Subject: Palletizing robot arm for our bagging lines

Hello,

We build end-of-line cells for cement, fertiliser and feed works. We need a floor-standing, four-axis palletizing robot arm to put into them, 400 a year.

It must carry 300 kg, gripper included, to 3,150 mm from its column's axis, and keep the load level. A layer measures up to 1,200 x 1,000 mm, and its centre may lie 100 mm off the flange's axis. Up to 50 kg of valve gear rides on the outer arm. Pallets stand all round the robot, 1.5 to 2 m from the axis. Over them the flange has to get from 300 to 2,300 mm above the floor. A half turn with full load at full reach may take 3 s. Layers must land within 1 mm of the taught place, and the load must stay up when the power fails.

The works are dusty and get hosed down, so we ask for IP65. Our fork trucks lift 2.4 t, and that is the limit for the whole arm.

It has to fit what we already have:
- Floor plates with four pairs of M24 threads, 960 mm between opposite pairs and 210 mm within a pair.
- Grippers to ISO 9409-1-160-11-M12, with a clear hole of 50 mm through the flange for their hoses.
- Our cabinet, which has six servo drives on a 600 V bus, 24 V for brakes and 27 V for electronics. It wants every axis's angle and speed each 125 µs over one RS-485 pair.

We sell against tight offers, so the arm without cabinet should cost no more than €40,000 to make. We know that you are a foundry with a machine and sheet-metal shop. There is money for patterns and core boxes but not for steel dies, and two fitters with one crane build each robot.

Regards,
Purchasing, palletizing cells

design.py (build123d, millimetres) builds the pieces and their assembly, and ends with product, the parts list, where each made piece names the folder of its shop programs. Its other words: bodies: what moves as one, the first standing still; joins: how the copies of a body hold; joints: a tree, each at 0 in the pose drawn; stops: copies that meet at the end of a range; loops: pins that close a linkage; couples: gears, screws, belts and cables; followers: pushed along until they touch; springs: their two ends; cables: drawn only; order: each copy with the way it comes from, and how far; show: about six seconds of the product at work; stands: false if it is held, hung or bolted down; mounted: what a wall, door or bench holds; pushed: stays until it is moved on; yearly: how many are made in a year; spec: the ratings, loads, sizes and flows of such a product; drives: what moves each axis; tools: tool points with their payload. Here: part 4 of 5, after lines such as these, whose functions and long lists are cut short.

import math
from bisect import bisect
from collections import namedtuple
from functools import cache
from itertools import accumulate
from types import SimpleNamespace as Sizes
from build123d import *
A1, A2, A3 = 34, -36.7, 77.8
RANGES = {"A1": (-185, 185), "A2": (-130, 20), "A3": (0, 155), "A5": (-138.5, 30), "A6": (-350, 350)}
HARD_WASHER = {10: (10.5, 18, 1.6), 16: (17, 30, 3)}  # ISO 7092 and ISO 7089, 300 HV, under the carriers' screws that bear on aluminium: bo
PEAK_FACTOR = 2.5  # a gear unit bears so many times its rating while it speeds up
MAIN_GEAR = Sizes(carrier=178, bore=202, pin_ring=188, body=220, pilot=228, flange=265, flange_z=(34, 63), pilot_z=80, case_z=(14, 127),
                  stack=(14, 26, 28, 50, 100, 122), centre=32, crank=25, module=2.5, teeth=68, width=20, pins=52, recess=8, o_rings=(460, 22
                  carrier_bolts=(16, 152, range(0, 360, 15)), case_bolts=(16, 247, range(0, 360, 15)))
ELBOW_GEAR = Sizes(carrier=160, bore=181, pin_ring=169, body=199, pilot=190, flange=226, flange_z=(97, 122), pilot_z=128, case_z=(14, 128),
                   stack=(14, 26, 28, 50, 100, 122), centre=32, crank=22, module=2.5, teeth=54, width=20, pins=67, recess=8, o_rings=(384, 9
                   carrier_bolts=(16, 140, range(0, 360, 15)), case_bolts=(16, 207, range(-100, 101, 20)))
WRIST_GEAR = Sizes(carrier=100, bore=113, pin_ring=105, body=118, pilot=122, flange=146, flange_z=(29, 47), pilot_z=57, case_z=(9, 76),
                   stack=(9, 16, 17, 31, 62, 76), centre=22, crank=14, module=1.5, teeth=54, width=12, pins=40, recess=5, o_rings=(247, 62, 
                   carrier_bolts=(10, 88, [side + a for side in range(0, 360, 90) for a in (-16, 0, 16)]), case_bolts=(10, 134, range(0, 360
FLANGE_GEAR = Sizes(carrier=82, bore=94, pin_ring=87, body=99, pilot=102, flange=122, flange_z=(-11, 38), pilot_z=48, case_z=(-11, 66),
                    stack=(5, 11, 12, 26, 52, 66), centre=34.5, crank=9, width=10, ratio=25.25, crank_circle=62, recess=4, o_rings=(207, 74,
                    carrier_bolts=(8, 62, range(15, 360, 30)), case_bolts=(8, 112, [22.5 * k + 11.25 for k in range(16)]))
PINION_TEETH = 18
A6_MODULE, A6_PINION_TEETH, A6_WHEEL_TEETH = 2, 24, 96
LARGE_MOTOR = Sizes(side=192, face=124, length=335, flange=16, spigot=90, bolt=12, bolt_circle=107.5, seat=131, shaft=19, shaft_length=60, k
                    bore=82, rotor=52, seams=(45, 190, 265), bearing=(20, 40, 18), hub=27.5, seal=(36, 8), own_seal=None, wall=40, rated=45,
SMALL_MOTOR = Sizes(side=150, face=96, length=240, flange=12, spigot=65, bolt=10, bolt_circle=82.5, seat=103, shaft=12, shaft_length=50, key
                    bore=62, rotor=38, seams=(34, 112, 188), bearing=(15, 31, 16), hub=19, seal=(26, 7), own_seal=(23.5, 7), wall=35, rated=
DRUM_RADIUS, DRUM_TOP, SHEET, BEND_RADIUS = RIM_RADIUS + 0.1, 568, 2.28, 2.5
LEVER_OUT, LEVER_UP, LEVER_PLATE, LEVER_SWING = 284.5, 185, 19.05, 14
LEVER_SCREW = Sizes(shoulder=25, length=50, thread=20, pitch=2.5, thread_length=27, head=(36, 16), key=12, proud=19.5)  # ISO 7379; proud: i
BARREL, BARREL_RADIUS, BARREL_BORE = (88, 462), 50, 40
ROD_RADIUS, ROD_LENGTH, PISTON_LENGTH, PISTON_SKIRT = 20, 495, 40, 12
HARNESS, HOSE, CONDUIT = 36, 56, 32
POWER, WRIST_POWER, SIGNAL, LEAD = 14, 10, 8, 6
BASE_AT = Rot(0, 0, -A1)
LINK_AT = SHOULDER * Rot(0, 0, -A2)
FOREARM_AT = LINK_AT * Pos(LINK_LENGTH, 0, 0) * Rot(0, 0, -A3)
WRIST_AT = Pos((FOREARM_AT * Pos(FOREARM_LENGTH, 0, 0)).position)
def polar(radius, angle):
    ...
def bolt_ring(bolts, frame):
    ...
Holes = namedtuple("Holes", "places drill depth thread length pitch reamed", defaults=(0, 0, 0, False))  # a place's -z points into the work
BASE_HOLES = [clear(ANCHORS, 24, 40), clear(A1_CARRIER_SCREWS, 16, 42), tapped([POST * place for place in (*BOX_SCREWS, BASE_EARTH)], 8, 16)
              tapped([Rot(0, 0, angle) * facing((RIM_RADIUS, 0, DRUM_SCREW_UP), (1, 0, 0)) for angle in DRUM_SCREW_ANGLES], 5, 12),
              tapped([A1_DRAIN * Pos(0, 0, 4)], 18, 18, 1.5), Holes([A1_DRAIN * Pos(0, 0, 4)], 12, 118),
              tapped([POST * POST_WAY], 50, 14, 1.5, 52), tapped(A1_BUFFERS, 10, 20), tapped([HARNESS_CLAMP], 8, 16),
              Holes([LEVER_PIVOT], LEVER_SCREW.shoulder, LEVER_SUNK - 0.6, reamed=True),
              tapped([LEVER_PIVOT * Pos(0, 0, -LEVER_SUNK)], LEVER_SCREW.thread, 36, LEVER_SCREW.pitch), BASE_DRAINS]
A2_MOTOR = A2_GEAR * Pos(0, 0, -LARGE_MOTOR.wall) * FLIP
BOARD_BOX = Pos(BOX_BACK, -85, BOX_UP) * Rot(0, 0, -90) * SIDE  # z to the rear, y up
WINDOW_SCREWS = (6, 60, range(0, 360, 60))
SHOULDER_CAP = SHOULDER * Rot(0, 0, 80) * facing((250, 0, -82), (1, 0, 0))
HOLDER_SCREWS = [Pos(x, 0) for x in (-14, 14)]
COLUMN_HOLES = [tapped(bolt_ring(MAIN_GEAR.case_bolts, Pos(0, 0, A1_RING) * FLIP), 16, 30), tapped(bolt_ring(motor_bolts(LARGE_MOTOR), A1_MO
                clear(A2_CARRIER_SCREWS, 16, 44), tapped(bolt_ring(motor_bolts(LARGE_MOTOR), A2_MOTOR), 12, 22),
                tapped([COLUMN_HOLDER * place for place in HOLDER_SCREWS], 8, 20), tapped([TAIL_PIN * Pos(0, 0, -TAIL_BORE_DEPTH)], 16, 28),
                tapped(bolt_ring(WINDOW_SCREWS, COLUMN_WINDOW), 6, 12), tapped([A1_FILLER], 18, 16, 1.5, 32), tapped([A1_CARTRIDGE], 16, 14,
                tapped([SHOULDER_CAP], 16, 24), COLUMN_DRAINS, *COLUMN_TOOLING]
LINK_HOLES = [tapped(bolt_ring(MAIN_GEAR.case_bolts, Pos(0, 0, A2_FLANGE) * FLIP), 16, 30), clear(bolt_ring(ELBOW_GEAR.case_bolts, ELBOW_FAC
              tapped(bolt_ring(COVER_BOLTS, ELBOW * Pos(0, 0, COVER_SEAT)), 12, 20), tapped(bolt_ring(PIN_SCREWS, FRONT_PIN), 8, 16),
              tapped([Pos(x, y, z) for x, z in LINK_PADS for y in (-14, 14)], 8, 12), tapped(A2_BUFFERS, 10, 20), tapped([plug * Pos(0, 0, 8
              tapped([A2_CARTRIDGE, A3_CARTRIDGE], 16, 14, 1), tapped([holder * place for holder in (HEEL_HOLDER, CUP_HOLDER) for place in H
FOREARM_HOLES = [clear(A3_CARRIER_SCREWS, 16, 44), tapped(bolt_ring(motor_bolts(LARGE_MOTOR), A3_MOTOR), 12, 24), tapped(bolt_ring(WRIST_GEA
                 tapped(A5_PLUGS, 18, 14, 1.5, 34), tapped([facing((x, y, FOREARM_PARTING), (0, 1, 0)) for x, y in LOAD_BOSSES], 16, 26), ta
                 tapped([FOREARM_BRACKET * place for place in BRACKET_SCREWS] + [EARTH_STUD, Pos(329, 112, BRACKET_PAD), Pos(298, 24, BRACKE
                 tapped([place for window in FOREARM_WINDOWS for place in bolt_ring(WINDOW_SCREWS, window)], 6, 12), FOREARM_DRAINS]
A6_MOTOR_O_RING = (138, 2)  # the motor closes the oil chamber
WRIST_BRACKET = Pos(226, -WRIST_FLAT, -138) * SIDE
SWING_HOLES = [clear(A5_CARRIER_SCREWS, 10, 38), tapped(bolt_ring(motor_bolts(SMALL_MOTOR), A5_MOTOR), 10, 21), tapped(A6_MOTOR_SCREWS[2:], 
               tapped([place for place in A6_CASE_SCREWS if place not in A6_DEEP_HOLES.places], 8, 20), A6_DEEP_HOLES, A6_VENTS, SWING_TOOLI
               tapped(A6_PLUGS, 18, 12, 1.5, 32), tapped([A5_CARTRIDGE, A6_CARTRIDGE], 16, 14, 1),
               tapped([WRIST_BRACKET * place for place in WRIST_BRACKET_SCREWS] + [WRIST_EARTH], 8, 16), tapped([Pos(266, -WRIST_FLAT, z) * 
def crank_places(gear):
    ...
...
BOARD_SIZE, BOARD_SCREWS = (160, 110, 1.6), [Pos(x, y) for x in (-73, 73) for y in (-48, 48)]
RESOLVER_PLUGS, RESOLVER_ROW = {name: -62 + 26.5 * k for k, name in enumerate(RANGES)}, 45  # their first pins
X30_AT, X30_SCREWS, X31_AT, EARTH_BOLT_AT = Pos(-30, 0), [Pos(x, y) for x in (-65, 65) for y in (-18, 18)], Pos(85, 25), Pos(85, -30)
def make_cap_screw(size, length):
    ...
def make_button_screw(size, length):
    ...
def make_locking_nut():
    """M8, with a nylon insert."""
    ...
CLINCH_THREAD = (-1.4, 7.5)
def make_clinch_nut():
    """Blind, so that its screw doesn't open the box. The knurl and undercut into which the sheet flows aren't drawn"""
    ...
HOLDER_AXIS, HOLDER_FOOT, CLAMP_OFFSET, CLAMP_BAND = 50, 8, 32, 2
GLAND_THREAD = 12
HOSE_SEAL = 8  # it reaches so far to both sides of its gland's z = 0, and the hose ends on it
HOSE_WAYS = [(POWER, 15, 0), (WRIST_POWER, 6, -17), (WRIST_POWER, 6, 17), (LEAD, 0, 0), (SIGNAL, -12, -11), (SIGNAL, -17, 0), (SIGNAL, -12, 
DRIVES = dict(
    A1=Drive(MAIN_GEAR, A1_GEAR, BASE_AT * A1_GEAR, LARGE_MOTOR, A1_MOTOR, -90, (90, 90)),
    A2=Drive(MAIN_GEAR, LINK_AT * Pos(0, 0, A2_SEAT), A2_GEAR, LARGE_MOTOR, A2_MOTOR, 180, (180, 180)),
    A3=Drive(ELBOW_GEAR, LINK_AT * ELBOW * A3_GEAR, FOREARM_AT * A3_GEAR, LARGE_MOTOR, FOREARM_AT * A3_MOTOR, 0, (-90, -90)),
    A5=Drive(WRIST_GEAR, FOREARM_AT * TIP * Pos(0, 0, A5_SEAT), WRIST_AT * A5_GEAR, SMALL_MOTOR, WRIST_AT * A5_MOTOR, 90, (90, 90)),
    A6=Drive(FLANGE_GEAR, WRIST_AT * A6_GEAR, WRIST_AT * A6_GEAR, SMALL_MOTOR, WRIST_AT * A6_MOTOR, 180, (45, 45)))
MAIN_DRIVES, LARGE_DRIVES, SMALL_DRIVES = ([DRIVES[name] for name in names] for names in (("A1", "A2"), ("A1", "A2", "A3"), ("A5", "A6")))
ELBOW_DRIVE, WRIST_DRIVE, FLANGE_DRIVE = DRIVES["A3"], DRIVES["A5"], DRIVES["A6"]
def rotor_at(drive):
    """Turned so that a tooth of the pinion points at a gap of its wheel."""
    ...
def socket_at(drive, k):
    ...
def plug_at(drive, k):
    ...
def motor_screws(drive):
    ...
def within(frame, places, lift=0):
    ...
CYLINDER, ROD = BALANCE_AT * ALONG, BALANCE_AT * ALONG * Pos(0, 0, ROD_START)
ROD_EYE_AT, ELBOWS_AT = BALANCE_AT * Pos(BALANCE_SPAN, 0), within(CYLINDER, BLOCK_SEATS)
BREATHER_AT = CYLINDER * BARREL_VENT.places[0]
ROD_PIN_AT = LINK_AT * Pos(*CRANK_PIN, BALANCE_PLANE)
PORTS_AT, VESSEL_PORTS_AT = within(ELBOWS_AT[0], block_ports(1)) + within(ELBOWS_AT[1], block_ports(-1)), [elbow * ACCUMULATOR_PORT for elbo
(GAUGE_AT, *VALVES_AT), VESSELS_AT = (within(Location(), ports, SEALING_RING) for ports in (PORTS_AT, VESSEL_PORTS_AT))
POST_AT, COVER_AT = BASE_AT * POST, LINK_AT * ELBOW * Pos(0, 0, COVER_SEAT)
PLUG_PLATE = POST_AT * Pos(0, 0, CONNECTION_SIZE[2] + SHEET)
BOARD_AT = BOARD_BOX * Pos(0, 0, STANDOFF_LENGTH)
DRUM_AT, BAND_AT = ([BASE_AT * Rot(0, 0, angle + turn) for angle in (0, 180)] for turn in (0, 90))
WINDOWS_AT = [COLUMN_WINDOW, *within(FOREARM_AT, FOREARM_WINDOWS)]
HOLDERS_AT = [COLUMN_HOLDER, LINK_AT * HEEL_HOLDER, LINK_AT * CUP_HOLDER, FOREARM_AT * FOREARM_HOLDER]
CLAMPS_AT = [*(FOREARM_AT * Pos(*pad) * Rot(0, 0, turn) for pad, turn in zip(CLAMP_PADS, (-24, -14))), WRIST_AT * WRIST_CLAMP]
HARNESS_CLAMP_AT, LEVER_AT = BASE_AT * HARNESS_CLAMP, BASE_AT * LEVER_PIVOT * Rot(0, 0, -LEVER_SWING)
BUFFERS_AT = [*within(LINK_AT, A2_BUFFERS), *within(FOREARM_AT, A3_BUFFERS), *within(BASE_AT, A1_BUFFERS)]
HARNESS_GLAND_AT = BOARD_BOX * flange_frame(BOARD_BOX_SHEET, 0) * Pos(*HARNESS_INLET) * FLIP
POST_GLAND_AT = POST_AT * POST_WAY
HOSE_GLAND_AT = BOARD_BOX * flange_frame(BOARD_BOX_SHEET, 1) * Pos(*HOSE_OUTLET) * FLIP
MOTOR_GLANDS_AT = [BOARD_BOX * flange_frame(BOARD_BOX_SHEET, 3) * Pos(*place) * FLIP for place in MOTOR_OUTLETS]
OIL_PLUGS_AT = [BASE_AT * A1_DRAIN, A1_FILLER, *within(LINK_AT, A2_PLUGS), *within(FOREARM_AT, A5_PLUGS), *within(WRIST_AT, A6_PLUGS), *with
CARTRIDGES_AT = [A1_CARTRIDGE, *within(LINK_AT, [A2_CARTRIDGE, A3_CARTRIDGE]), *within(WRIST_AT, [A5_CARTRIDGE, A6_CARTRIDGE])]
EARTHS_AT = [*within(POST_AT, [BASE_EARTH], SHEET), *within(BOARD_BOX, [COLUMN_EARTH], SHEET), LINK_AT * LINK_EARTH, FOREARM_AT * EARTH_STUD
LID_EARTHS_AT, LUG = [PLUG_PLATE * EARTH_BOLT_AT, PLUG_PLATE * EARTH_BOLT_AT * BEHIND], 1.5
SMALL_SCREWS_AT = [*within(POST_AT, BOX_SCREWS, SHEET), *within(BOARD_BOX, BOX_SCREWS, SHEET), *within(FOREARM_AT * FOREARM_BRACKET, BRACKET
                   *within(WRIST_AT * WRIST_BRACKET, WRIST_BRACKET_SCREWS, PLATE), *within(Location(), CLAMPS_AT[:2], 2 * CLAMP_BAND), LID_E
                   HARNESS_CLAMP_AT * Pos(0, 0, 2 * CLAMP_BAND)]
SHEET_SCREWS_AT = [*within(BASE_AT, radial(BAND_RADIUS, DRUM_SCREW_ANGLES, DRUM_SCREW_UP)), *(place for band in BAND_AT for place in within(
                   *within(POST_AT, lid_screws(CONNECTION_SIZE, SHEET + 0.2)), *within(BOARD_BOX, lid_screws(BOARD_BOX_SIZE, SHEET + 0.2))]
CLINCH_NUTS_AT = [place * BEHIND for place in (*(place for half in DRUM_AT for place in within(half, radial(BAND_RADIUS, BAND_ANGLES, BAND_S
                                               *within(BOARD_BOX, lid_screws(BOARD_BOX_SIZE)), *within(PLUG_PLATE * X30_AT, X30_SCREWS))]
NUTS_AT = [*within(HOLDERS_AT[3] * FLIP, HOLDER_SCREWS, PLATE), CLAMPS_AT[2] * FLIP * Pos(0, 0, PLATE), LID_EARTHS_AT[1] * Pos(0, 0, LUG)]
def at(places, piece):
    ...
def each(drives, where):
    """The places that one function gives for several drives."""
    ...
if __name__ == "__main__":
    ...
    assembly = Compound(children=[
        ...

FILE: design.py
        *at(within(FLANGE_DRIVE.carrier, TOOL_SCREWS), make_cap_screw(8, 25)),  # Tool flange screw
        *at(each(LARGE_DRIVES, motor_screws), make_cap_screw(12, 35)),  # Large motor screw
        *at(each(SMALL_DRIVES, motor_screws), make_cap_screw(10, 30)),  # Small motor screw
        *at(within(Location(), each(LARGE_DRIVES, rotor_at), MAIN_PINION.screw_seat), make_bonded_seal(*MAIN_WASHER)),  # Main pinion washer
        rotor_at(WRIST_DRIVE) * Pos(0, 0, A5_PINION.screw_seat) * make_bonded_seal(*A5_WASHER),  # Wrist pinion washer-1
        *at(within(Location(), each(LARGE_DRIVES, rotor_at), MAIN_PINION.screw_seat + MAIN_WASHER[2]), make_cap_screw(LARGE_MOTOR.end_thread, MAIN_PINION.screw_length)),  # Main pinion screw
        rotor_at(WRIST_DRIVE) * Pos(0, 0, A5_PINION.screw_seat + A5_WASHER[2]) * make_cap_screw(SMALL_MOTOR.end_thread, A5_PINION.screw_length),  # Wrist pinion screw-1
        rotor_at(FLANGE_DRIVE) * Pos(0, 0, A6_PINION.screw_seat) * make_cap_screw(SMALL_MOTOR.end_thread, A6_PINION.screw_length),  # Flange pinion screw-1
        BALANCE_AT * Pos(0, 0, REAR_PIN.inside[2][1]) * make_cap_screw(16, 160),  # Rear pin screw-1
        *at(within(ROD_PIN_AT, ROD_PIN_SCREWS) + [place for frame in HOLDERS_AT[:3] for place in within(frame, HOLDER_SCREWS, HOLDER_FOOT)] + [CLAMPS_AT[2] * Pos(0, 0, 2 * CLAMP_BAND)], make_cap_screw(8, 20)),  # Screw M8 x 20
        *at(within(HOLDERS_AT[3], HOLDER_SCREWS, HOLDER_FOOT), make_cap_screw(8, 25)),  # Screw M8 x 25
        *at([place for frame in ELBOWS_AT for place in within(frame, BLOCK_SCREWS, BLOCK_HEIGHT)], make_cap_screw(8, 140)),  # Screw M8 x 140
        *at(SMALL_SCREWS_AT, make_cap_screw(8, 16)),  # Screw M8 x 16
        *at(within(Location(), EARTHS_AT, LUG), make_cap_screw(8, 12)),  # Earth screw
        *at(EARTHS_AT + LID_EARTHS_AT, make_ring(4.2, 9, 0, LUG)),  # Earth lug
        *at(NUTS_AT, make_locking_nut()),  # Nut
        *at([place for window in WINDOWS_AT for place in bolt_ring(WINDOW_SCREWS, window * Pos(0, 0, SHEET))], make_button_screw(6, 12)),  # Core cover screw
        *at(SHEET_SCREWS_AT, make_button_screw(5, 10)),  # Sheet screw
        *at(within(PLUG_PLATE * X30_AT, X30_SCREWS, 5), make_button_screw(5, 12)),  # Connector screw
        *at(CLINCH_NUTS_AT, make_clinch_nut()),  # Clinch nut
        *at(within(BOARD_AT, BOARD_SCREWS, BOARD_SIZE[2]), make_cap_screw(3, 6)),  # Board screw
    ])


# ================================================================ the product
def xyz(value):
    return [round(v, 3) for v in (value.position if isinstance(value, Location) else value)]


def way(frame, local=(0, 0, 1)):
    return [round(v, 6) for v in (frame * Pos(*local)).position - frame.position]


def copies(name, first, last=None):
    return [f"{name}-{k}" for k in range(first, (last or first) + 1)]


def threads(*groups):
    return [{"male": False, "d": holes.thread, "pitch": holes.pitch, "from": xyz(place), "to": xyz(place * Pos(0, 0, -holes.length))} for holes in groups if holes.thread for place in holes.places]


def axial(*listed):
    return [{"male": male, "d": d, "pitch": pitch, "from": [0, 0, start], "to": [0, 0, end]} for male, d, pitch, start, end in listed]


def made(name, material, finish, listed=()):
    return {name: {"folder": name.lower().replace(" ", "_"), "material": material, "finish": finish, **({"threads": listed} if listed else {})}}


def bought(name, sold_as, finish, material="steel", grams=None, listed=()):
    return {name: {"bought": sold_as, "finish": finish, "material": material, **({"grams": grams} if grams else {}), **({"threads": listed} if listed else {})}}


def standard(name, code, finish="blackened steel"):
    return {name: {"bought": code, "finish": finish}}


def gear_pieces(name, gear, sold_as, finish, grams):
    (case, carrier, disc, crank, ring, seal), sold_as = grams, f"{sold_as}, {gear.rated / 1000:g} kNm, with its main bearings"
    return {**bought(f"{name} gear case", sold_as, finish, grams=case, listed=threads(case_holes(gear))), **bought(f"{name} gear carrier", sold_as, "blackened steel", grams=carrier, listed=threads(carrier_holes(gear))),
            **bought(f"{name} cycloid disc", sold_as, "steel", grams=disc), **bought(f"{name} crankshaft", sold_as, "steel", grams=crank), **bought(f"{name} bearing outer ring", sold_as, "chrome", grams=ring),
            **bought(f"{name} bearing inner ring", sold_as, "chrome", grams=ring), **bought(f"{name} output seal", sold_as, "black rubber", "rubber FKM", seal),
            **(bought("Centre gear", sold_as, "steel", grams=3200) if gear is FLANGE_GEAR else {}),
            **bought(f"{name} case O-ring", f"ORING {gear.o_rings[0]}x{gear.o_rings[2]}", "black rubber", "rubber FKM"),
            **bought(f"{name} carrier O-ring", f"ORING {gear.o_rings[1]}x{gear.o_rings[2]}", "black rubber", "rubber FKM")}


def lock_nut(size, height, finish, material, grams):
    return bought(f"Lock nut M{size}", f"lock nut M{size} x 1.5", finish, material, grams, axial((False, size, 1.5, 0, height)))


def gland_thread(size):
    return axial((True, size, 1.5, 0, -GLAND_THREAD))


def motor_pieces(name, motor, sold_as, grams):
    housing, stator, rotor, bearing, brake, resolver = grams
    bosses = [Holes([place], 0, 0, 2 * radius - 8, 8, 1) for place, radius in zip(motor_sockets(motor), PLUG_RADII)]
    return {**bought(f"{name} motor housing", sold_as, "black paint", "aluminium", housing, threads(*bosses)), **bought(f"{name} motor stator", sold_as, "copper", "copper", stator),
            **bought(f"{name} motor rotor", sold_as, "steel", grams=rotor, listed=threads(rotor_hole(motor))), **bought(f"{name} motor bearing", sold_as, "chrome", grams=bearing),
            **bought(f"{name} motor brake", sold_as, "zinc steel", grams=brake), **bought(f"{name} motor resolver", sold_as, "brass", grams=resolver),
            **(bought(f"{name} motor seal", sold_as, "black rubber", "rubber FKM", 12) if motor.own_seal else {})}


def plug_pieces(name, radius, sold_as, grams):
    return {**bought(f"{name} socket", f"angled swivel socket, {sold_as}", "black paint", "zinc", grams, axial((True, 2 * radius - 8, 1, 0, -8)) + threads(Holes([socket_mouth(radius)], 0, 0, 2 * radius - 6, 10, 1))),
            **bought(f"{name} plug", f"keyed round plug, {sold_as}", "black paint", "brass", grams, axial((True, 2 * radius - 6, 1, 0, -9)))}


ORANGE, BLACK, IRON, LIGHT, TOUGH, CASED, MILD, THIN = "#f26b0f paint", "black paint", "ductile iron", "aluminium A356", "alloy steel 42CrMo4", "case-hardening steel 16MnCr5", "structural steel S355", "steel DC01"

# Cap screws of gear units, motors and pins are of grade 12.9; those of the pinions, the rear pin and the stop lever, and the counterbalance's threads, are set in locking compound.
PIECES = {
    **made("Base frame", IRON, ORANGE, threads(*BASE_HOLES)), **made("Rotating column", IRON, ORANGE, threads(*COLUMN_HOLES)), **made("Link arm", IRON, ORANGE, threads(*LINK_HOLES)),
    **made("Forearm", LIGHT, ORANGE, threads(*FOREARM_HOLES)), **made("Swing frame", LIGHT, ORANGE, threads(*SWING_HOLES)), **made("Elbow cover", "aluminium 6061-T6", ORANGE, threads(*ELBOW_COVER_HOLES)),
    **made("Tool flange", "steel C45", "blackened steel"), **made("Through tube", "stainless steel 304", "stainless steel"),
    **made("Main pinion", CASED, "steel"), **made("Wrist pinion", CASED, "steel"), **made("Flange pinion", CASED, "steel"),
    **made("Cylinder eye", "steel C45", BLACK, threads(EYE_THREAD)), **made("Cylinder bottom", TOUGH, BLACK, axial(*CYLINDER_BOTTOM.threads)), **made("Cylinder barrel", MILD, BLACK, axial(*CYLINDER_BARREL.threads) + threads(BARREL_VENT)),
    **made("Cylinder head", IRON, BLACK, axial(*CYLINDER_HEAD.threads) + threads(*HEAD_HOLES)), **made("Piston", "cast iron", "steel", axial(*PISTON.threads)), **made("Piston rod", TOUGH, "chrome", axial(*PISTON_ROD.threads)),
    **made("Rod eye", "steel C45", BLACK, threads(ROD_EYE_THREAD)), **made("Rear pin", TOUGH, "blackened steel"), **made("Rod pin", TOUGH, "zinc steel"), **made("Pivot spacer", "steel C45", "blackened steel"),
    **made("Upper elbow", "steel C45", BLACK, threads(*block_holes(1))), **made("Lower elbow", "steel C45", BLACK, threads(*block_holes(-1))),
    **made("Front drum half", THIN, BLACK), **made("Rear drum half", THIN, BLACK), **made("Drum band", THIN, BLACK), **made("Connection box", THIN, ORANGE), **made("Connection lid", THIN, ORANGE),
    **made("Board box", THIN, BLACK), **made("Board box lid", THIN, BLACK), **made("Core cover", THIN, ORANGE), **made("Forearm bracket", "mild steel S235", BLACK), **made("Wrist bracket", "mild steel S235", BLACK),
    **made("Resolver board", "FR4", "green plastic"), **made("Rod spacer", "steel C45", "blackened steel"), **made("Stop lever", MILD, BLACK),
    **gear_pieces("Main", MAIN_GEAR, "cycloidal reducer 196:1", "blackened steel", (42700, 56200, 16200, 5500, 2700, 190)),
    **gear_pieces("Elbow", ELBOW_GEAR, "cycloidal reducer 201:1", ORANGE, (30300, 44800, 13100, 3700, 2100, 160)),
    **gear_pieces("Wrist", WRIST_GEAR, "cycloidal reducer 120:1", "blackened steel", (6500, 11000, 3000, 850, 520, 55)),
    **gear_pieces("Flange", FLANGE_GEAR, "hollow cycloidal reducer 25:1 with centre gear", ORANGE, (8500, 5900, 1600, 200, 390, 40)),
    **motor_pieces("Large", LARGE_MOTOR, "AC servo motor 400 V, 45 Nm at standstill, 8 kW at 3300 rpm, with 24 V brake, resolver and thermistor", (11500, 13500, 10500, 400, 4800, 500)),
    **motor_pieces("Small", SMALL_MOTOR, "AC servo motor 400 V, 18 Nm at standstill, 3.5 kW at 3000 rpm, with 24 V brake, resolver, thermistor and radial shaft seal", (5400, 5000, 4000, 200, 1700, 300)),
    **plug_pieces("Power", PLUG_RADII[0], "3 phases, earth and brake, 630 V 70 A peak", 160), **plug_pieces("Resolver", PLUG_RADII[1], "M23, 12 poles", 80),
    **bought("Main input seal", "radial shaft seal 55 x 72 x 8", "black rubber", "rubber FKM", 25), **bought("Wrist input seal", "radial shaft seal 38 x 52 x 7", "black rubber", "rubber FKM", 14),
    **bought("Tube seal", "radial shaft seal 68 x 85 x 8", "black rubber", "rubber FKM", 30),
    **bought("Pivot bearing outer ring", pivot := "sealed spherical roller bearing BS2-2210-2RS, 50 x 90 x 28", "chrome", grams=350), **bought("Pivot bearing inner ring", pivot, "chrome", grams=350),
    **bought("Piston seal", "piston seal 80 x 72 x 5", "black rubber", "rubber NBR", 6), **bought("Rod seal", "rod seal 40 x 48 x 5", "black rubber", "rubber NBR", 4),
    **bought("Barrel O-ring", "ORING 89x3", "black rubber", "rubber NBR"), **bought("Port O-ring", "ORING 15x2", "black rubber", "rubber NBR"), **bought("Piston O-ring", "ORING 39.5x2", "black rubber", "rubber NBR"),
    **bought("Cover O-ring", "ORING {}x{}".format(*COVER_O_RING), "black rubber", "rubber FKM"), **bought("Motor O-ring", "ORING {}x{}".format(*A6_MOTOR_O_RING), "black rubber", "rubber FKM"),
    **bought("Sealing ring M22", "sealing washer DIN 7603 A 22 x 27", "copper", "copper", 2.5), **bought("Sealing ring M14", "sealing washer DIN 7603 A 14 x 18", "copper", "copper", 1.3),
    **bought("Main pinion washer", "bonded sealing washer {} x {} x {}".format(*MAIN_WASHER), "zinc steel", grams=1.3), **bought("Wrist pinion washer", "bonded sealing washer {} x {} x {}".format(*A5_WASHER), "zinc steel", grams=0.5),
    **bought("Connection gasket", foam := "self-adhesive closed-cell EPDM foam strip {} x {}".format(*GASKET), "black rubber", "foam", 8), **bought("Board box gasket", foam, "black rubber", "foam", 9),
    **bought("Shim", f"shim ring DIN 988 50 x 62 x {SHIM}", "steel", grams=10), **bought("Clinch nut", "blind self-clinching nut M5", "zinc steel", grams=2.5, listed=axial((False, 5, 0.8, *CLINCH_THREAD))),
    **bought("Accumulator", vessel := "diaphragm accumulator 3.5 l, 250 bar, charged with nitrogen to 100 bar", BLACK, grams=8000, listed=axial((True, 22, 1.5, 0, -ACCUMULATOR_STUD))),
    **bought("Accumulator diaphragm", vessel, "black rubber", "rubber NBR", 160),
    **bought("Pressure gauge", gauge := "pressure gauge 63 mm, 315 bar", "stainless steel", grams=230, listed=(port := axial((True, 14, 1.5, 0, -PORT_STUD)))), **bought("Gauge dial", gauge, "white paint", "aluminium", 5),
    **bought("Bursting disc", "bursting disc plug M14 x 1.5, 250 bar", "zinc steel", grams=70, listed=port), **bought("Filling valve", "filling valve M14 x 1.5 with cap", "zinc steel", grams=150, listed=port),
    **bought("Breather", "sintered bronze breather plug M14 x 1.5, taper, 40 um", "brass", "sintered bronze", 6, axial((True, BREATHER.thread, BREATHER.pitch, 0, -BREATHER.length))),
    **bought("Bellows", "rubber bellows 100 / 40 with a vent sieve and two hose clips", "black rubber", "rubber NBR", 260),
    **bought("Motor connector", "heavy-duty connector size 24 B, 690 V 70 A, for five motors and brakes", "grey paint", "aluminium", 650),
    **bought("Data connector", "panel socket M23, 17 poles", "nickel", "brass", 90, gland_thread(25)), **bought("Hose gland", "hose gland M63", "black plastic", "PA6", 45, gland_thread(63)),
    **bought("Hose seal", "sealing insert for hose gland M63, with holes for seven cables", "black rubber", "rubber NBR", 39),
    **lock_nut(25, 4, "nickel", "brass", 10), **lock_nut(40, 6, "black plastic", "PA6", 4), **lock_nut(50, 7, "black plastic", "PA6", 8), **lock_nut(63, 7, "black plastic", "PA6", 13),
    **bought("Harness gland", "cable gland M50 with strain relief", "black plastic", "PA6", 40, gland_thread(50)), **bought("Thread cap", "protective cap M16 for the lifting thread", "black plastic", "PA6", 90, axial((True, 16, 2, 0, -18))),
    **bought("Cable gland", "two-hole cable gland M40", "black plastic", "PA6", 25, gland_thread(40)), **bought("Hose holder", "hinged holder with ball insert for corrugated hose 56", "black plastic", "PA6-GF30", 110),
    **bought("Cable clamp", "lined P-clamp 32, DIN 3016", "zinc steel", grams=35), **bought("Harness clamp", "lined P-clamp 36, DIN 3016", "zinc steel", grams=38), **bought("Earth lug", "ring lug M8, 16 mm2", "tin", "copper", 3),
    **bought("Buffer", "polyurethane buffer 50 x 42 with stud M10", "white plastic", "TPU", 110, axial((True, 10, 1.5, 0, -16))),
    **bought("Lever screw", "shoulder screw ISO 7379 25 x 50, M20, 12.9", "blackened steel", grams=370,
             listed=axial((True, LEVER_SCREW.thread, LEVER_SCREW.pitch, -LEVER_SCREW.length, -LEVER_SCREW.length - LEVER_SCREW.thread_length))),
    **bought("Oil plug", "magnetic taper plug DIN 906 M18 x 1.5", ORANGE, grams=18, listed=axial((True, 18, 1.5, 0, -10))),
    **bought("Gauge cartridge", "zeroing cartridge M16 x 1 with cap", "zinc steel", grams=45, listed=axial((True, 16, 1, 0, -11))),
    **bought("Anchor bolt", "floor anchor M24 with hexagon head, drawn down to the floor", "zinc steel", grams=260),
    **standard("Hardened washer M16", "ISO7089 M16"), **bought("Hardened washer M10", "washer ISO 7092 {} x {} x {}, 300 HV".format(*HARD_WASHER[10]), "blackened steel", grams=2.1),
    **standard("Dowel", "ISO2338 8x20", "steel"), **standard("Elbow back screw", "ISO4762 M12x35"),
    **standard("Standoff", "STANDOFF M3x10", "zinc steel"), **standard("Anchor washer", "ISO7089 M24"), **standard("Nut", "ISO7040 M8", "zinc steel"),
    **standard("Carrier screw", "ISO4762 M16x60"), **standard("Case screw", "ISO4762 M16x55"), **standard("Elbow screw", "ISO4762 M16x50", ORANGE), **standard("Cover screw", "ISO4762 M12x30", ORANGE),
    **standard("Wrist carrier screw", "ISO4762 M10x50"), **standard("Wrist case screw", "ISO4762 M10x35"), **standard("Flange case screw", "ISO4762 M8x65", ORANGE), **standard("Tool flange screw", "ISO4762 M8x25"),
    **standard("Large motor screw", "ISO4762 M12x35", "zinc steel"), **standard("Small motor screw", "ISO4762 M10x30", "zinc steel"), **standard("Main pinion screw", "ISO4762 M12x50"),
    **standard("Wrist pinion screw", "ISO4762 M8x35"), **standard("Flange pinion screw", "ISO4762 M8x25"), **standard("Rear pin screw", "ISO4762 M16x160"),
    **standard("Screw M8 x 20", "ISO4762 M8x20"), **standard("Screw M8 x 25", "ISO4762 M8x25"), **standard("Screw M8 x 140", "ISO4762 M8x140"), **standard("Screw M8 x 16", "ISO4762 M8x16", "zinc steel"), **standard("Earth screw", "ISO4762 M8x12", "zinc steel"),
    **standard("Core cover screw", "ISO7380 M6x12", "zinc steel"), **standard("Sheet screw", "ISO7380 M5x10", "zinc steel"), **standard("Connector screw", "ISO7380 M5x12", "zinc steel"), **standard("Board screw", "ISO4762 M3x6", "zinc steel")}

# Each drive: the names of its gear unit and its motor with their numbers, its pinion, and the links that carry the case, the carrier and the motor.
Kit = namedtuple("Kit", "gear g motor m pinion case_on carrier_on motor_on")
KITS = dict(A1=Kit("Main", 1, "Large", 1, "Main pinion-1", "column", "base", "column"), A2=Kit("Main", 2, "Large", 2, "Main pinion-2", "link arm", "column", "column"),
            A3=Kit("Elbow", 1, "Large", 3, "Main pinion-3", "link arm", "forearm", "forearm"), A5=Kit("Wrist", 1, "Small", 1, "Wrist pinion-1", "forearm", "wrist", "wrist"),
            A6=Kit("Flange", 1, "Small", 2, "Flange pinion-1", "wrist", "flange", "wrist"))


def share(name, count, number):
    """The number-th set of so many copies."""
    return copies(name, count * (number - 1) + 1, count * number)


def case_side(kit):
    return [f"{kit.gear} gear case-{kit.g}", f"{kit.gear} output seal-{kit.g}", *share(f"{kit.gear} bearing outer ring", 2, kit.g)]


def carrier_side(kit):
    return [f"{kit.gear} gear carrier-{kit.g}", *share(f"{kit.gear} bearing inner ring", 2, kit.g), *share(f"{kit.gear} cycloid disc", 2, kit.g)]


def cranks(kit):
    return share(f"{kit.gear} crankshaft", 3, kit.g)


def gear_unit(kit):
    return case_side(kit) + carrier_side(kit) + cranks(kit) + ["Centre gear-1"] * (kit.gear == "Flange")


def fitted(name):
    """The dowel and O-ring on a gear unit's case, and those on its carrier."""
    kit = KITS[name]
    return [[dowel, f"{kit.gear} {side} O-ring-{kit.g}"] for side, dowel in zip(("case", "carrier"), share("Dowel", 2, list(KITS).index(name) + 1))]


def stator_side(kit):
    return [f"{kit.motor} motor {part}-{kit.m}" for part in ("housing", "stator", "brake", "resolver")] + share(f"{kit.motor} motor bearing", 2, kit.m) + [f"Small motor seal-{kit.m}"] * (kit.motor == "Small")


def rotor_side(kit):
    return [f"{kit.motor} motor rotor-{kit.m}", kit.pinion, *[kit.pinion.replace("-", " washer-")] * (kit.gear != "Flange"), kit.pinion.replace("-", " screw-")]


def wiring(name):
    return [f"{kind} {part}-{list(KITS).index(name) + 1}" for part in ("socket", "plug") for kind in ("Power", "Resolver")]


def hinge(name, on, moves, frame, **more):
    return {"name": name, "type": "hinge", "on": on, "moves": moves, "at": xyz(frame), "axis": [0, 0, 1] if name[:2] in ("A1", "A6") else [0, 1, 0], **more}


# The cycloid discs, and the crankshafts of A6, are listed with their carriers, in which they orbit and turn
BODIES = {
    "base": ["Base frame-1"],
    "column": ["Rotating column-1", "Board box-1", "Board box lid-1", "Resolver board-1", *copies("Standoff", 1, 4), *copies("Board screw", 1, 4), "Hose gland-1", *copies("Cable gland", 1, 2), "Core cover-1",
               "Lock nut M63-1", "Hose seal-1", *copies("Lock nut M40", 1, 2), "Thread cap-1", "Harness gland-1", "Lock nut M50-1", "Board box gasket-1", *copies("Clinch nut", 17, 20), "Earth screw-2", "Earth lug-2",
               *share("Core cover screw", 6, 1), "Hose holder-1", *copies("Screw M8 x 20", 7, 8), *copies("Screw M8 x 16", 5, 8), *copies("Sheet screw", 24, 27), "Oil plug-2", "Gauge cartridge-1", "Rear pin-1",
               "Rear pin screw-1", "Pivot spacer-1", "Pivot bearing inner ring-1", *share("Case screw", 24, 1), *share("Carrier screw", 24, 2), *copies("Main input seal", 1, 2)],
    "link arm": ["Link arm-1", "Elbow cover-1", *copies("Cover screw", 1, 28), *copies("Elbow screw", 1, 11), *copies("Elbow back screw", 1, 7), *share("Case screw", 24, 2), "Rod pin-1", *copies("Screw M8 x 20", 1, 6), "Rod spacer-1", "Shim-1",
                 "Pivot bearing inner ring-2", *copies("Hose holder", 2, 3), *copies("Screw M8 x 20", 9, 12), *copies("Buffer", 1, 2), *copies("Oil plug", 3, 4), *copies("Gauge cartridge", 2, 3),
                 "Cover O-ring-1", *copies("Oil plug", 9, 10), "Earth screw-3", "Earth lug-3"],
    "forearm": ["Forearm-1", *share("Carrier screw", 24, 3), *copies("Hardened washer M16", 1, 24), "Main input seal-3", *copies("Wrist case screw", 1, 18), *copies("Core cover", 2, 3), *copies("Core cover screw", 7, 18), "Forearm bracket-1",
                "Hose holder-4", *copies("Screw M8 x 25", 1, 2), *copies("Nut", 1, 2), *copies("Cable clamp", 1, 2), *copies("Screw M8 x 16", 9, 10), *copies("Screw M8 x 16", 13, 14), *copies("Buffer", 3, 4),
                *copies("Oil plug", 5, 6), "Earth screw-4", "Earth lug-4"],
    "wrist": ["Swing frame-1", *copies("Wrist carrier screw", 1, 12), *copies("Hardened washer M10", 1, 12), *copies("Flange case screw", 1, 16), "Wrist input seal-1", "Tube seal-1", "Wrist bracket-1", "Cable clamp-3", *copies("Screw M8 x 16", 11, 12),
              "Screw M8 x 20-13", "Nut-3", *copies("Oil plug", 7, 8), *copies("Gauge cartridge", 4, 5), "Earth screw-5", "Earth lug-5", "Motor O-ring-1"],
    "flange": ["Tool flange-1", "Through tube-1", *copies("Tool flange screw", 1, 12), *cranks(KITS["A6"])],
    "cylinder": ["Cylinder barrel-1", "Cylinder eye-1", "Cylinder bottom-1", "Cylinder head-1", "Pivot bearing outer ring-1", "Rod seal-1", "Barrel O-ring-1", *copies("Port O-ring", 1, 2), "Upper elbow-1", "Lower elbow-1",
                 *copies("Screw M8 x 140", 1, 8), *copies("Accumulator", 1, 2), *copies("Accumulator diaphragm", 1, 2), "Pressure gauge-1", "Gauge dial-1", "Bursting disc-1", "Filling valve-1", "Bellows-1", "Breather-1",
                 *copies("Sealing ring M22", 1, 2), *copies("Sealing ring M14", 1, 3)],
    "rod": ["Piston rod-1", "Piston-1", "Piston seal-1", "Piston O-ring-1", "Rod eye-1", "Pivot bearing outer ring-2"],
    "A6 centre gear": ["Centre gear-1"],
    "stop lever": ["Stop lever-1"]}
POSE = {"A1": A1, "A2": A2, "A3": A3, "A5": -A2 - A3, "A6": 0}
CHAIN = ("base", "column", "link arm", "forearm", "wrist", "flange")
SPEEDS, EFFICIENCY = {"A1": 97.5, "A2": 91, "A3": 89, "A5": 150, "A6": 177}, 0.85
# The controller ends each range, and turns A5 so that the flange stays level. Buffers back up A1, A2 and A3 both ways, 1.5 degrees past the range; the buffers of A5 are left out
JOINTS = [hinge(name, on, moves, DRIVES[name].carrier, range=[round(end - POSE[name], 1) for end in RANGES[name]]) for name, on, moves in zip(KITS, CHAIN, CHAIN[1:])]
JOINTS += [hinge("cylinder pivot", "column", "cylinder", BALANCE_AT), {"name": "rod stroke", "type": "slide", "on": "cylinder", "moves": "rod", "at": xyz(ROD), "axis": way(ROD),
                                                                      "range": [round(PLUG_END + PISTON_LENGTH - ROD_START, 2), round(BARREL[1] - PISTON_SKIRT - ROD_START, 2)]},
           hinge("A6 centre gear", "wrist", "A6 centre gear", FLANGE_DRIVE.carrier), hinge("trailing stop", "base", "stop lever", LEVER_AT, axis=way(LEVER_AT), range=[0, 2 * LEVER_SWING])]
COUPLES = [{"follows": "A6 centre gear", "drive": "A6", "ratio": FLANGE_GEAR.ratio, "between": ["Centre gear-1", "Flange gear carrier-1"], "unit": True},
           {"follows": "A6 rotor", "drive": "A6 centre gear", "ratio": -A6_WHEEL_TEETH / A6_PINION_TEETH, "between": ["Flange pinion-1", "Centre gear-1"]}]
DRIVE_LIST = []
for name, kit in KITS.items():
    drive, rotor = DRIVES[name], f"{name} rotor"
    BODIES[kit.case_on] += case_side(kit) + fitted(name)[0]
    BODIES[kit.carrier_on] += carrier_side(kit) + fitted(name)[1]
    BODIES[kit.motor_on] += stator_side(kit) + wiring(name) + share(f"{kit.motor} motor screw", 4, kit.m)
    BODIES[rotor] = rotor_side(kit)
    JOINTS.append(hinge(rotor, kit.motor_on, rotor, drive.seat))
    if drive is FLANGE_DRIVE:
        ratio = FLANGE_GEAR.ratio * A6_WHEEL_TEETH / A6_PINION_TEETH
    else:
        first_stage = drive.gear.teeth / PINION_TEETH + (kit.motor_on == kit.case_on) / drive.gear.pins
        ratio, sense = first_stage * drive.gear.pins, 1 if CHAIN.index(kit.case_on) > CHAIN.index(kit.carrier_on) else -1
        for k, (crank, place) in enumerate(zip(cranks(kit), crank_places(drive.gear)), 1):
            BODIES[f"{name} crank {k}"] = [crank]
            JOINTS.append(hinge(f"{name} crank {k}", kit.carrier_on, f"{name} crank {k}", drive.carrier * place))
            COUPLES.append({"follows": f"{name} crank {k}", "drive": name, "ratio": sense * drive.gear.pins, "between": [crank, case_side(kit)[0] if sense > 0 else carrier_side(kit)[-1]], "unit": True})
        COUPLES.append({"follows": rotor, "drive": f"{name} crank 1", "ratio": -first_stage, "between": [kit.pinion, cranks(kit)[0]]})
    rated, peak = min(drive.motor.rated * ratio * EFFICIENCY, drive.gear.rated), min(drive.motor.peak * ratio * EFFICIENCY, PEAK_FACTOR * drive.gear.rated)
    DRIVE_LIST.append({"joint": name, "by": [stator_side(kit)[1], rotor_side(kit)[0]], "rated": rated // 10 * 10, "peak": peak // 100 * 100, "speed": SPEEDS[name], "brake": True})


# ---------------------------------------------------------------- cables
def point(body, frame, local=(0, 0, 0), heading=None):
    return [body, xyz(frame * Pos(*local)), *([way(frame, Vector(heading).normalized())] if heading else [])]


def cable(d, *through, finish="black rubber"):
    return {"d": d, "finish": finish, "through": list(through)}


def held(body, k):
    return point(body, HOLDERS_AT[k], (0, 0, HOLDER_AXIS), (0, 1 if k in (1, 2) else -1, 0))


def clamped(body, k):
    return point(body, CLAMPS_AT[k], (0, -CLAMP_OFFSET, CONDUIT / 2 + CLAMP_BAND + 0.3), (1, 0, 0))


def plugged(name, k):
    return point(KITS[name].motor_on, plug_at(DRIVES[name], k), (0, 0, PLUG_LENGTH), (0, 0, -1))


def in_drum(body, radius, angle, height):
    return point(body, BASE_AT, (*polar(radius, angle), height))


def from_board(name):
    """The plug of a motor's signal cable."""
    return point("column", BOARD_AT, (RESOLVER_PLUGS[name] + 9, RESOLVER_ROW, 9), (0, 0, 1))


def in_hose_seal(k):
    """Straight through the k-th hole of the hose's seal."""
    _, x, y = HOSE_WAYS[k]
    return [point("column", HOSE_GLAND_AT, (x, y, z), (0, 0, 1)) for z in (-HOSE_SEAL, HOSE_SEAL)]


def earth(body, lug, rim, frame, *through):
    return cable(LEAD, point(body, lug, (*rim, 4)), *(point(body, frame, place) for place in through), finish="#b9c92b plastic")


WORLD = Location()
HARNESS_END = point("column", HARNESS_GLAND_AT, (0, 0, -GLAND_THREAD), (0, 0, -1))
CONDUIT_END = point("wrist", WRIST_AT, (304, -72, -62), (-0.1, 1, 0.1))
# Rails, all from the controller's cabinet, which holds the fuses, the drivers, the brake outputs and the stop circuit; its stop button cuts the drives and drops the brakes.
#   600 V bus, inverted: A1 to A3 24 A rated and 60 A peak each, A5 and A6 10 A and 26 A; motor connector -> drum harness -> board box -> power cables, 4 x 4 mm2 and 4 x 1.5 mm2.
#   24 V, 5 x 1.2 A: the brakes, on a pair in each power cable.
#   27 V, 0.3 A and the data line (RS-485 on a screened pair, 5 Mbit/s, every axis's angle and speed each 125 us): data connector -> drum harness -> J1 of the resolver board.
#   The board makes 5 V for its two simultaneous 16-bit converters, 3.3 V for its signal processor, and the resolvers' carrier, 8 kHz, 8 V and 165 mA peak.
#   Resolvers and thermistors: J2 to J6 of the board -> one signal cable to each motor. A3, A5 and A6 are reached through the hose, A5 and A6 then through the conduit.
#   Earth, 16 mm2: bolt on the connection lid -> lug on the base frame -> motor connector's earth contact -> harness -> lugs on column, link arm, forearm and swing frame.
# The hose slides in the heel's holder, and draws the length that A2 asks from its wave inside the link arm.
# A 6 mm hole in its underside, just behind the column's holder, drains it; the hole isn't drawn.
CABLES = [
    cable(HARNESS, point("base", PLUG_PLATE * X30_AT, (0, 0, -SHEET), (0, 0, -1)), point("base", POST_GLAND_AT, (0, 0, -50), (0, 0, -1)),
          in_drum("base", 305, 171, 332), point("base", HARNESS_CLAMP_AT, (0, -CLAMP_OFFSET, HARNESS / 2 + CLAMP_BAND + 0.3), (-1, 0, 0)),
          *(in_drum("base", *place) for place in ((315, 109, 192), (335, 64, 166), (342, 48.5, 215), (350, 41, 307))),
          *(in_drum("column", *place) for place in ((355, 46.5, 417), (358, 63, 478), (360, 105, 482), (360, 150, 472), (378, 200, 462), (386, 212, 496))), point("column", HARNESS_GLAND_AT, (0, 0, 26), (0, 0, -1)), HARNESS_END),
    cable(HOSE, point("column", HOSE_GLAND_AT, (0, 0, HOSE_SEAL), (0, 0, 1)), point("column", WORLD, (-382, -392, 649)), point("column", WORLD, (-222, -474, 641)), held("column", 0),
          point("column", WORLD, (256, -490, 648)), point("column", WORLD, (402, -432, 733)), held("link arm", 1), point("link arm", LINK_AT, (133, 51, 348)), point("link arm", LINK_AT, (367, 137, 374)),
          point("link arm", LINK_AT, (603, 21, 388)), point("link arm", LINK_AT, (841, -97, 374)), held("link arm", 2), point("link arm", LINK_AT, (1251, 56, 402)), point("link arm", LINK_AT, (1337, 33, 424)), point("link arm", LINK_AT, (1460, -61, 400)),
          held("forearm", 3), point("forearm", HOLDERS_AT[3], (0, -22, HOLDER_AXIS), (0, -1, 0)), finish="black plastic"),

    cable(CONDUIT, point("forearm", HOLDERS_AT[3], (0, -22, HOLDER_AXIS), (0, -1, 0)), point("forearm", FOREARM_AT, (346, 209, 176)), clamped("forearm", 0), point("forearm", FOREARM_AT, (690, 48, 190)), clamped("forearm", 1),
          point("forearm", FOREARM_AT, (1064, -33, 233)), clamped("wrist", 2), CONDUIT_END),
    *(cable(d, point("forearm", HOLDERS_AT[3], (side, -22, HOLDER_AXIS + 16), (0, -1, 0)), point("forearm", FOREARM_AT, (262 + side, 252, 135)), point("forearm", FOREARM_AT, (205 + side, 238, 20)),
            point("forearm", FOREARM_AT, (150 + side, 222, -85 - 50 * k)), point("forearm", FOREARM_AT, (122, 180, -155 - 100 * k)), plugged("A3", k)) for k, d, side in ((0, POWER, 8), (1, SIGNAL, -8))),
    *(cable(d, *start, point("column", MOTOR_GLANDS_AT[1], (side, 0, -14), (0, 0, 1)), point("column", MOTOR_GLANDS_AT[1], (side, 0, 22), (0, 0, 1)), point("column", WORLD, (-330, 200 + side, 745 + 30 * k)),
            point("column", WORLD, (-230, 195, 830 + 90 * k)), plugged("A1", k))
      for k, d, side, start in ((0, POWER, -6, [HARNESS_END]), (1, SIGNAL, 9, [from_board("A1"), point("column", BOARD_AT, (-75, 43, 43))]))),
    *(cable(d, *start, point("column", MOTOR_GLANDS_AT[0], (side, 0, -14), (0, 0, 1)), point("column", MOTOR_GLANDS_AT[0], (side, 0, 22), (0, 0, 1)), point("column", WORLD, (-300, 260 - side, 665)),
            point("column", WORLD, (0, 320 - side, 720)), point("column", WORLD, (260, 370 + 60 * k, 930)), plugged("A2", k))
      for k, d, side, start in ((0, POWER, 6, [HARNESS_END, point("column", BOARD_AT, (-82, -27, 31), (-1, 0.85, 0.25))]), (1, SIGNAL, -9, [from_board("A2"), point("column", BOARD_AT, (-45, 20, 66)), point("column", BOARD_AT, (-95, -20, 58))]))),
    *(cable(HOSE_WAYS[k][0], HARNESS_END, point("column", BOARD_AT, (-48, -22, 31 + lift)), point("column", BOARD_AT, (-4, -4, 42 + lift)), *in_hose_seal(k))
      for k, lift in enumerate((0, 12, -10))),
    cable(LEAD, HARNESS_END, point("column", BOARD_AT, (-40, -6, 34)), point("column", BOARD_AT, (4, 10, 46)), *in_hose_seal(3), finish="#b9c92b plastic"),
    *(cable(SIGNAL, from_board(name), point("column", BOARD_AT, (RESOLVER_PLUGS[name] + 32, 28, 70 - 10 * k)), *in_hose_seal(4 + k)) for k, name in enumerate(("A3", "A5", "A6"))),
    *(cable(d, CONDUIT_END, point("wrist", WRIST_AT, (262, -14, -56 + 22 * k)), plugged("A6", k)) for k, d in enumerate((WRIST_POWER, SIGNAL))),
    *(cable(d, CONDUIT_END, point("wrist", WRIST_AT, (255, -22, -40)), point("wrist", WRIST_AT, (196, 30, 4)), point("wrist", WRIST_AT, (178, 105 + 45 * k, 70)), plugged("A5", k)) for k, d in enumerate((WRIST_POWER, SIGNAL))),
    cable(SIGNAL, HARNESS_END, *(point("column", BOARD_AT * Pos(angle / 22 - 60, -11, 62) * Rot(angle, 0, 0), (0, 34, 0)) for angle in range(-90, 181, 45)), point("column", BOARD_AT, (-52, -45, 12), (0, 0, -1))),
    cable(SIGNAL, point("base", PLUG_PLATE * X31_AT, (0, 0, -9), (0, 0, -1)), *(point("base", POST_AT, place) for place in ((70, 27, 63), (35, 26, 48), (-22, 8, 46)))),
    earth("base", LID_EARTHS_AT[1], (0, -10), POST_AT, (92, 8, 72), (102, 30, 36), (100, 10, 6.3)),
    earth("base", EARTHS_AT[0], (-10, 0), POST_AT, (52, 8, 24), (20, 8, 66), (12, 8, CONNECTION_SIZE[2])),
    earth("column", EARTHS_AT[1], (0, -10), BOARD_BOX, (-93, -36, 16), (-72, -63, 34)),
    earth("link arm", EARTHS_AT[2], (-10, 0), LINK_AT, (1091, -8, 329), (1094, 12, 341)),
    earth("forearm", EARTHS_AT[3], (10, 0), FOREARM_AT, (305, 140, 158), (350, 180, 172)),
    earth("wrist", EARTHS_AT[4], (10, 0), WRIST_AT, (295, -92, -78), (304, -72, -66))]


# ---------------------------------------------------------------- order of assembly
def put(names, frame=None, travel=80, local=(0, 0, 1)):
    names = [names] if isinstance(names, str) else names
    return {"put": names, **({"from": way(frame, local), "travel": travel} if frame is not None else {})}


def singly(name, places, first=1, travel=40):
    return [put(f"{name}-{k}", place, travel) for k, place in enumerate(places, first)]


def group(name, *steps):
    return {"group": name, "steps": list(steps)}


def gear_ready(name):
    """The gear unit takes its dowels and O-rings on the bench."""
    frame = DRIVES[name].case
    return group(f"{name} gear", put(gear_unit(KITS[name])), put(fitted(name)[0], frame, 130), put(fitted(name)[1], frame, 40, BACK))


def motor_in(name):
    """The motor takes its pinion and sockets on the bench, and is lowered on its spigot."""
    kit, drive = KITS[name], DRIVES[name]
    rotor, pinion, *fixing = rotor_side(kit)
    return [group(f"{name} motor", put([*stator_side(kit), rotor]), put(pinion, rotor_at(drive), 80), *(put(part, rotor_at(drive), 170) for part in fixing),
                  put(wiring(name)[0], socket_at(drive, 0), 20), put(wiring(name)[1], socket_at(drive, 1), 20)),
            put(f"@{name} motor", drive.seat, 620), put(share(f"{kit.motor} motor screw", 4, kit.m), drive.seat, 400), put(wiring(name)[2], plug_at(drive, 0), 14), put(wiring(name)[3], plug_at(drive, 1), 14)]


def clinched(sheet):
    first, last = CLINCHED[sheet]
    return singly("Clinch nut", CLINCH_NUTS_AT[first - 1:last], first, 10)


def earthed(number):
    return [put(f"Earth {part}-{number}", EARTHS_AT[number - 1], 140) for part in ("lug", "screw")]


BACK = (0, 0, -1)
CLINCHED = {"Front drum half-1": (1, 6), "Rear drum half-1": (7, 12), "Connection box-1": (13, 16), "Board box-1": (17, 20), "Connection lid-1": (21, 24)}
ORDER = [
    *(gear_ready(name) for name in KITS),
    group("column", put("Rotating column-1"), put("@A1 gear", WORLD, 200, BACK), put(share("Case screw", 24, 1), WORLD, 100, BACK)),
    group("base", put("Base frame-1"), put("@column", WORLD, 200), put(share("Carrier screw", 24, 1), WORLD, 460, BACK)),
    put("@base"), put(copies("Anchor washer", 1, 8), WORLD), put(copies("Anchor bolt", 1, 8), WORLD, 140), put("Main input seal-1", WORLD, 450), *motor_in("A1"),
    group("link arm", put("Link arm-1"), put("@A2 gear", LINK_AT, 200, BACK), put(share("Case screw", 24, 2), LINK_AT, 100, BACK),
          put("@A3 gear", LINK_AT, 160, BACK), put(copies("Elbow screw", 1, 11), LINK_AT, 280), put(copies("Elbow back screw", 1, 7), LINK_AT, 150, BACK)),
    put("@link arm", LINK_AT, 150), put(share("Carrier screw", 24, 2), A2_MOTOR, 350), put("Main input seal-2", A2_MOTOR, 350), *motor_in("A2"),
    group("forearm", put("Forearm-1"), put("@A5 gear", FOREARM_AT, 150, BACK), put(copies("Wrist case screw", 1, 18), FOREARM_AT, 80, BACK)),
    put("@forearm", FOREARM_AT, 200, BACK), put(copies("Hardened washer M16", 1, 24), FOREARM_AT, 200, BACK), put(share("Carrier screw", 24, 3), FOREARM_AT, 200, BACK), put("Main input seal-3", FOREARM_AT, 200, BACK), *motor_in("A3"),
    group("elbow cover", put("Elbow cover-1"), put("Cover O-ring-1", LINK_AT, 40, BACK)), put("@elbow cover", LINK_AT, 280), put(copies("Cover screw", 1, 28), LINK_AT, 260),
    group("flange gear", put("@A6 gear"), put("Through tube-1", WORLD, 200, BACK), put("Tool flange-1", WORLD, 60, BACK), put(copies("Tool flange screw", 1, 12), WORLD, 50, BACK)),
    group("wrist", put("Swing frame-1"), put("@flange gear", WORLD, 160, BACK), put(copies("Flange case screw", 1, 16), WORLD, 90, BACK), put("Tube seal-1", WORLD, 40), put("Motor O-ring-1", WORLD, 40), *motor_in("A6"),
          *singly("Gauge cartridge", CARTRIDGES_AT[3:], 4, 20)),
    put("@wrist", FOREARM_AT, 420, BACK), put(copies("Hardened washer M10", 1, 12), FOREARM_AT, 140, BACK), put(copies("Wrist carrier screw", 1, 12), FOREARM_AT, 140, BACK), put("Wrist input seal-1", FOREARM_AT, 120, BACK), *motor_in("A5"),
    group("piston", put("Piston-1"), put("Piston O-ring-1", ROD, 20), put("Piston seal-1", ROD, 40, BACK)), group("rod", put("Piston rod-1"), put("@piston", ROD, 60, BACK)),
    group("head", put("Cylinder head-1"), put("Rod seal-1", ROD, 40)),
    group("rod eye", put("Rod eye-1"), put(["Pivot bearing outer ring-2", "Pivot bearing inner ring-2"], BALANCE_AT, 60), put("Rod spacer-1", BALANCE_AT, 20, BACK), put("Shim-1", BALANCE_AT, 20, BACK)),
    group("rear eye", put("Cylinder eye-1"), put(["Pivot bearing outer ring-1", "Pivot bearing inner ring-1"], BALANCE_AT, 80), put("Pivot spacer-1", BALANCE_AT, 40, BACK)),
    group("counterbalance", put("Cylinder barrel-1"), put("Barrel O-ring-1", ROD, 20), put("@rod", ROD, 320), put("@head", ROD, 400), put("Cylinder bottom-1", ROD, 40, BACK), put("@rear eye", ROD, 50, BACK),
          put("Breather-1", BREATHER_AT, 20), put("Bellows-1", ROD, 260), put("@rod eye", ROD, 50), *singly("Port O-ring", ELBOWS_AT), put("Upper elbow-1", ELBOWS_AT[0], 30), put("Lower elbow-1", ELBOWS_AT[1], 30),
          put(share("Screw M8 x 140", 4, 1), ELBOWS_AT[0], 150), put(share("Screw M8 x 140", 4, 2), ELBOWS_AT[1], 150),
          *singly("Sealing ring M22", VESSEL_PORTS_AT, 1, 10), *singly("Sealing ring M14", PORTS_AT, 1, 10), *(put([f"Accumulator-{k}", f"Accumulator diaphragm-{k}"], ROD, 20, BACK) for k in (1, 2)), put(["Pressure gauge-1", "Gauge dial-1"], GAUGE_AT, 30), put(["Bursting disc-1", "Filling valve-1"], GAUGE_AT, 30)),
    {"put": ["@counterbalance"], "path": [[0, -8, 0], [round(170 * v, 2) for v in way(BALANCE_AT, (-1, 0, 0))], [0, -400, 0]]},
    put("Rear pin-1", BALANCE_AT, 160), put("Rear pin screw-1", BALANCE_AT, 180), put("Rod pin-1", BALANCE_AT, 200), put(copies("Screw M8 x 20", 1, 6), BALANCE_AT, 40),
    put("Thread cap-1", SHOULDER_CAP, 40), *singly("Oil plug", OIL_PLUGS_AT, 1, 60), *singly("Gauge cartridge", CARTRIDGES_AT[:3], 1, 20), *singly("Buffer", BUFFERS_AT, 1, 25),
    {"put": ["Stop lever-1"], "path": [[60 * v for v in way(LEVER_AT)], [0, 0, 20], [340 * v for v in way(LEVER_AT)]]}, put("Lever screw-1", LEVER_AT, 100),
    put("Harness clamp-1", HARNESS_CLAMP_AT, 40), put("Screw M8 x 16-16", HARNESS_CLAMP_AT, 40),
    *(step for k, window in enumerate(WINDOWS_AT, 1) for step in (put(f"Core cover-{k}", window, 30), put(share("Core cover screw", 6, k), window, 30))),
    group("board box", put("Board box-1"), *clinched("Board box-1"), put(copies("Standoff", 1, 4), BOARD_BOX, 20, BACK), put("Hose gland-1", HOSE_GLAND_AT, 30), put(copies("Cable gland", 1, 2), MOTOR_GLANDS_AT[0], 30),
          {"put": ["Lock nut M63-1"], "path": [[0, 20, 0], [-150, 0, 0]]}, {"put": ["Hose seal-1"], "path": [[0, 30, 0], [-150, 0, 0]]}, {"put": copies("Lock nut M40", 1, 2), "path": [[0, -20, 0], [-150, 0, 0]]}),
    put("@board box", BOARD_BOX, 200), put(copies("Screw M8 x 16", 5, 8), BOARD_BOX, 160), put("Harness gland-1", HARNESS_GLAND_AT, 60), {"put": ["Lock nut M50-1"], "path": [[0, 0, 10], [-150, 0, 0]]},
    put("Resolver board-1", BOARD_BOX, 150), put(copies("Board screw", 1, 4), BOARD_BOX, 150), *earthed(2),
    group("board box lid", put("Board box lid-1"), put("Board box gasket-1", BOARD_BOX, 30, BACK)), put("@board box lid", BOARD_BOX, 40), *singly("Sheet screw", SHEET_SCREWS_AT[23:], 24, 12),
    group("hose bracket", put("Forearm bracket-1"), put("Hose holder-4", HOLDERS_AT[3], 30), put(copies("Screw M8 x 25", 1, 2), HOLDERS_AT[3], 110), put(copies("Nut", 1, 2), HOLDERS_AT[3], 20, BACK)),
    put("@hose bracket", FOREARM_AT, 60), put(copies("Screw M8 x 16", 9, 10), FOREARM_AT, 40),
    put("Hose holder-1", HOLDERS_AT[0], 60), put("Hose holder-2", HOLDERS_AT[1], 200), {"put": ["Hose holder-3"], "path": [[round(40 * v, 2) for v in way(HOLDERS_AT[2], (0, 1, 0))], [0, -200, 0]]},
    *(put(share("Screw M8 x 20", 2, 4 + k), holder, 160) for k, holder in enumerate(HOLDERS_AT[:3])),
    put("Wrist bracket-1", WRIST_AT * WRIST_BRACKET, 40), put(copies("Screw M8 x 16", 11, 12), WRIST_AT * WRIST_BRACKET, 90),
    *singly("Cable clamp", CLAMPS_AT), *singly("Screw M8 x 16", CLAMPS_AT[:2], 13), put("Screw M8 x 20-13", CLAMPS_AT[2], 40), put("Nut-3", NUTS_AT[2], 14),
    *(group(name, put(half), *clinched(half)) for name, half in (("front half", "Front drum half-1"), ("rear half", "Rear drum half-1"), ("connection box", "Connection box-1"))),
    put("@front half", DRUM_AT[0], 500, (1, 0, 0)), put("@rear half", DRUM_AT[1], 500, (1, 0, 0)), *(put(f"Drum band-{k}", band, 500, (1, 0, 0)) for k, band in enumerate(BAND_AT, 1)),
    *singly("Sheet screw", SHEET_SCREWS_AT[:19], 1, 14), put("Harness gland-2", POST_GLAND_AT, 60), put("@connection box", POST_AT, 40), put(copies("Screw M8 x 16", 1, 4), POST_AT, 130), *earthed(1),
    group("plug plate", put("Connection lid-1"), *clinched("Connection lid-1"), put("Motor connector-1", POST_AT, 20), put(copies("Connector screw", 1, 4), POST_AT, 90), put("Data connector-1", POST_AT, 30),
          put("Lock nut M25-1", POST_AT, 30, BACK), *singly("Earth lug", LID_EARTHS_AT, 6, 20), put("Screw M8 x 16-15", POST_AT, 30), put("Nut-4", POST_AT, 30, BACK), put("Connection gasket-1", POST_AT, 30, BACK)),
    put("@plug plate", POST_AT, 40), *singly("Sheet screw", SHEET_SCREWS_AT[19:23], 20, 14), *earthed(3), *earthed(4), *earthed(5)]


def go(seconds, a1, a2, a3, a6):
    """A move to the controller's angles; A5 keeps the flange level."""
    return {"move": {name: round(angle - POSE[name], 1) for name, angle in zip(POSE, (a1, a2, a3, -a2 - a3, a6))}, "seconds": seconds}
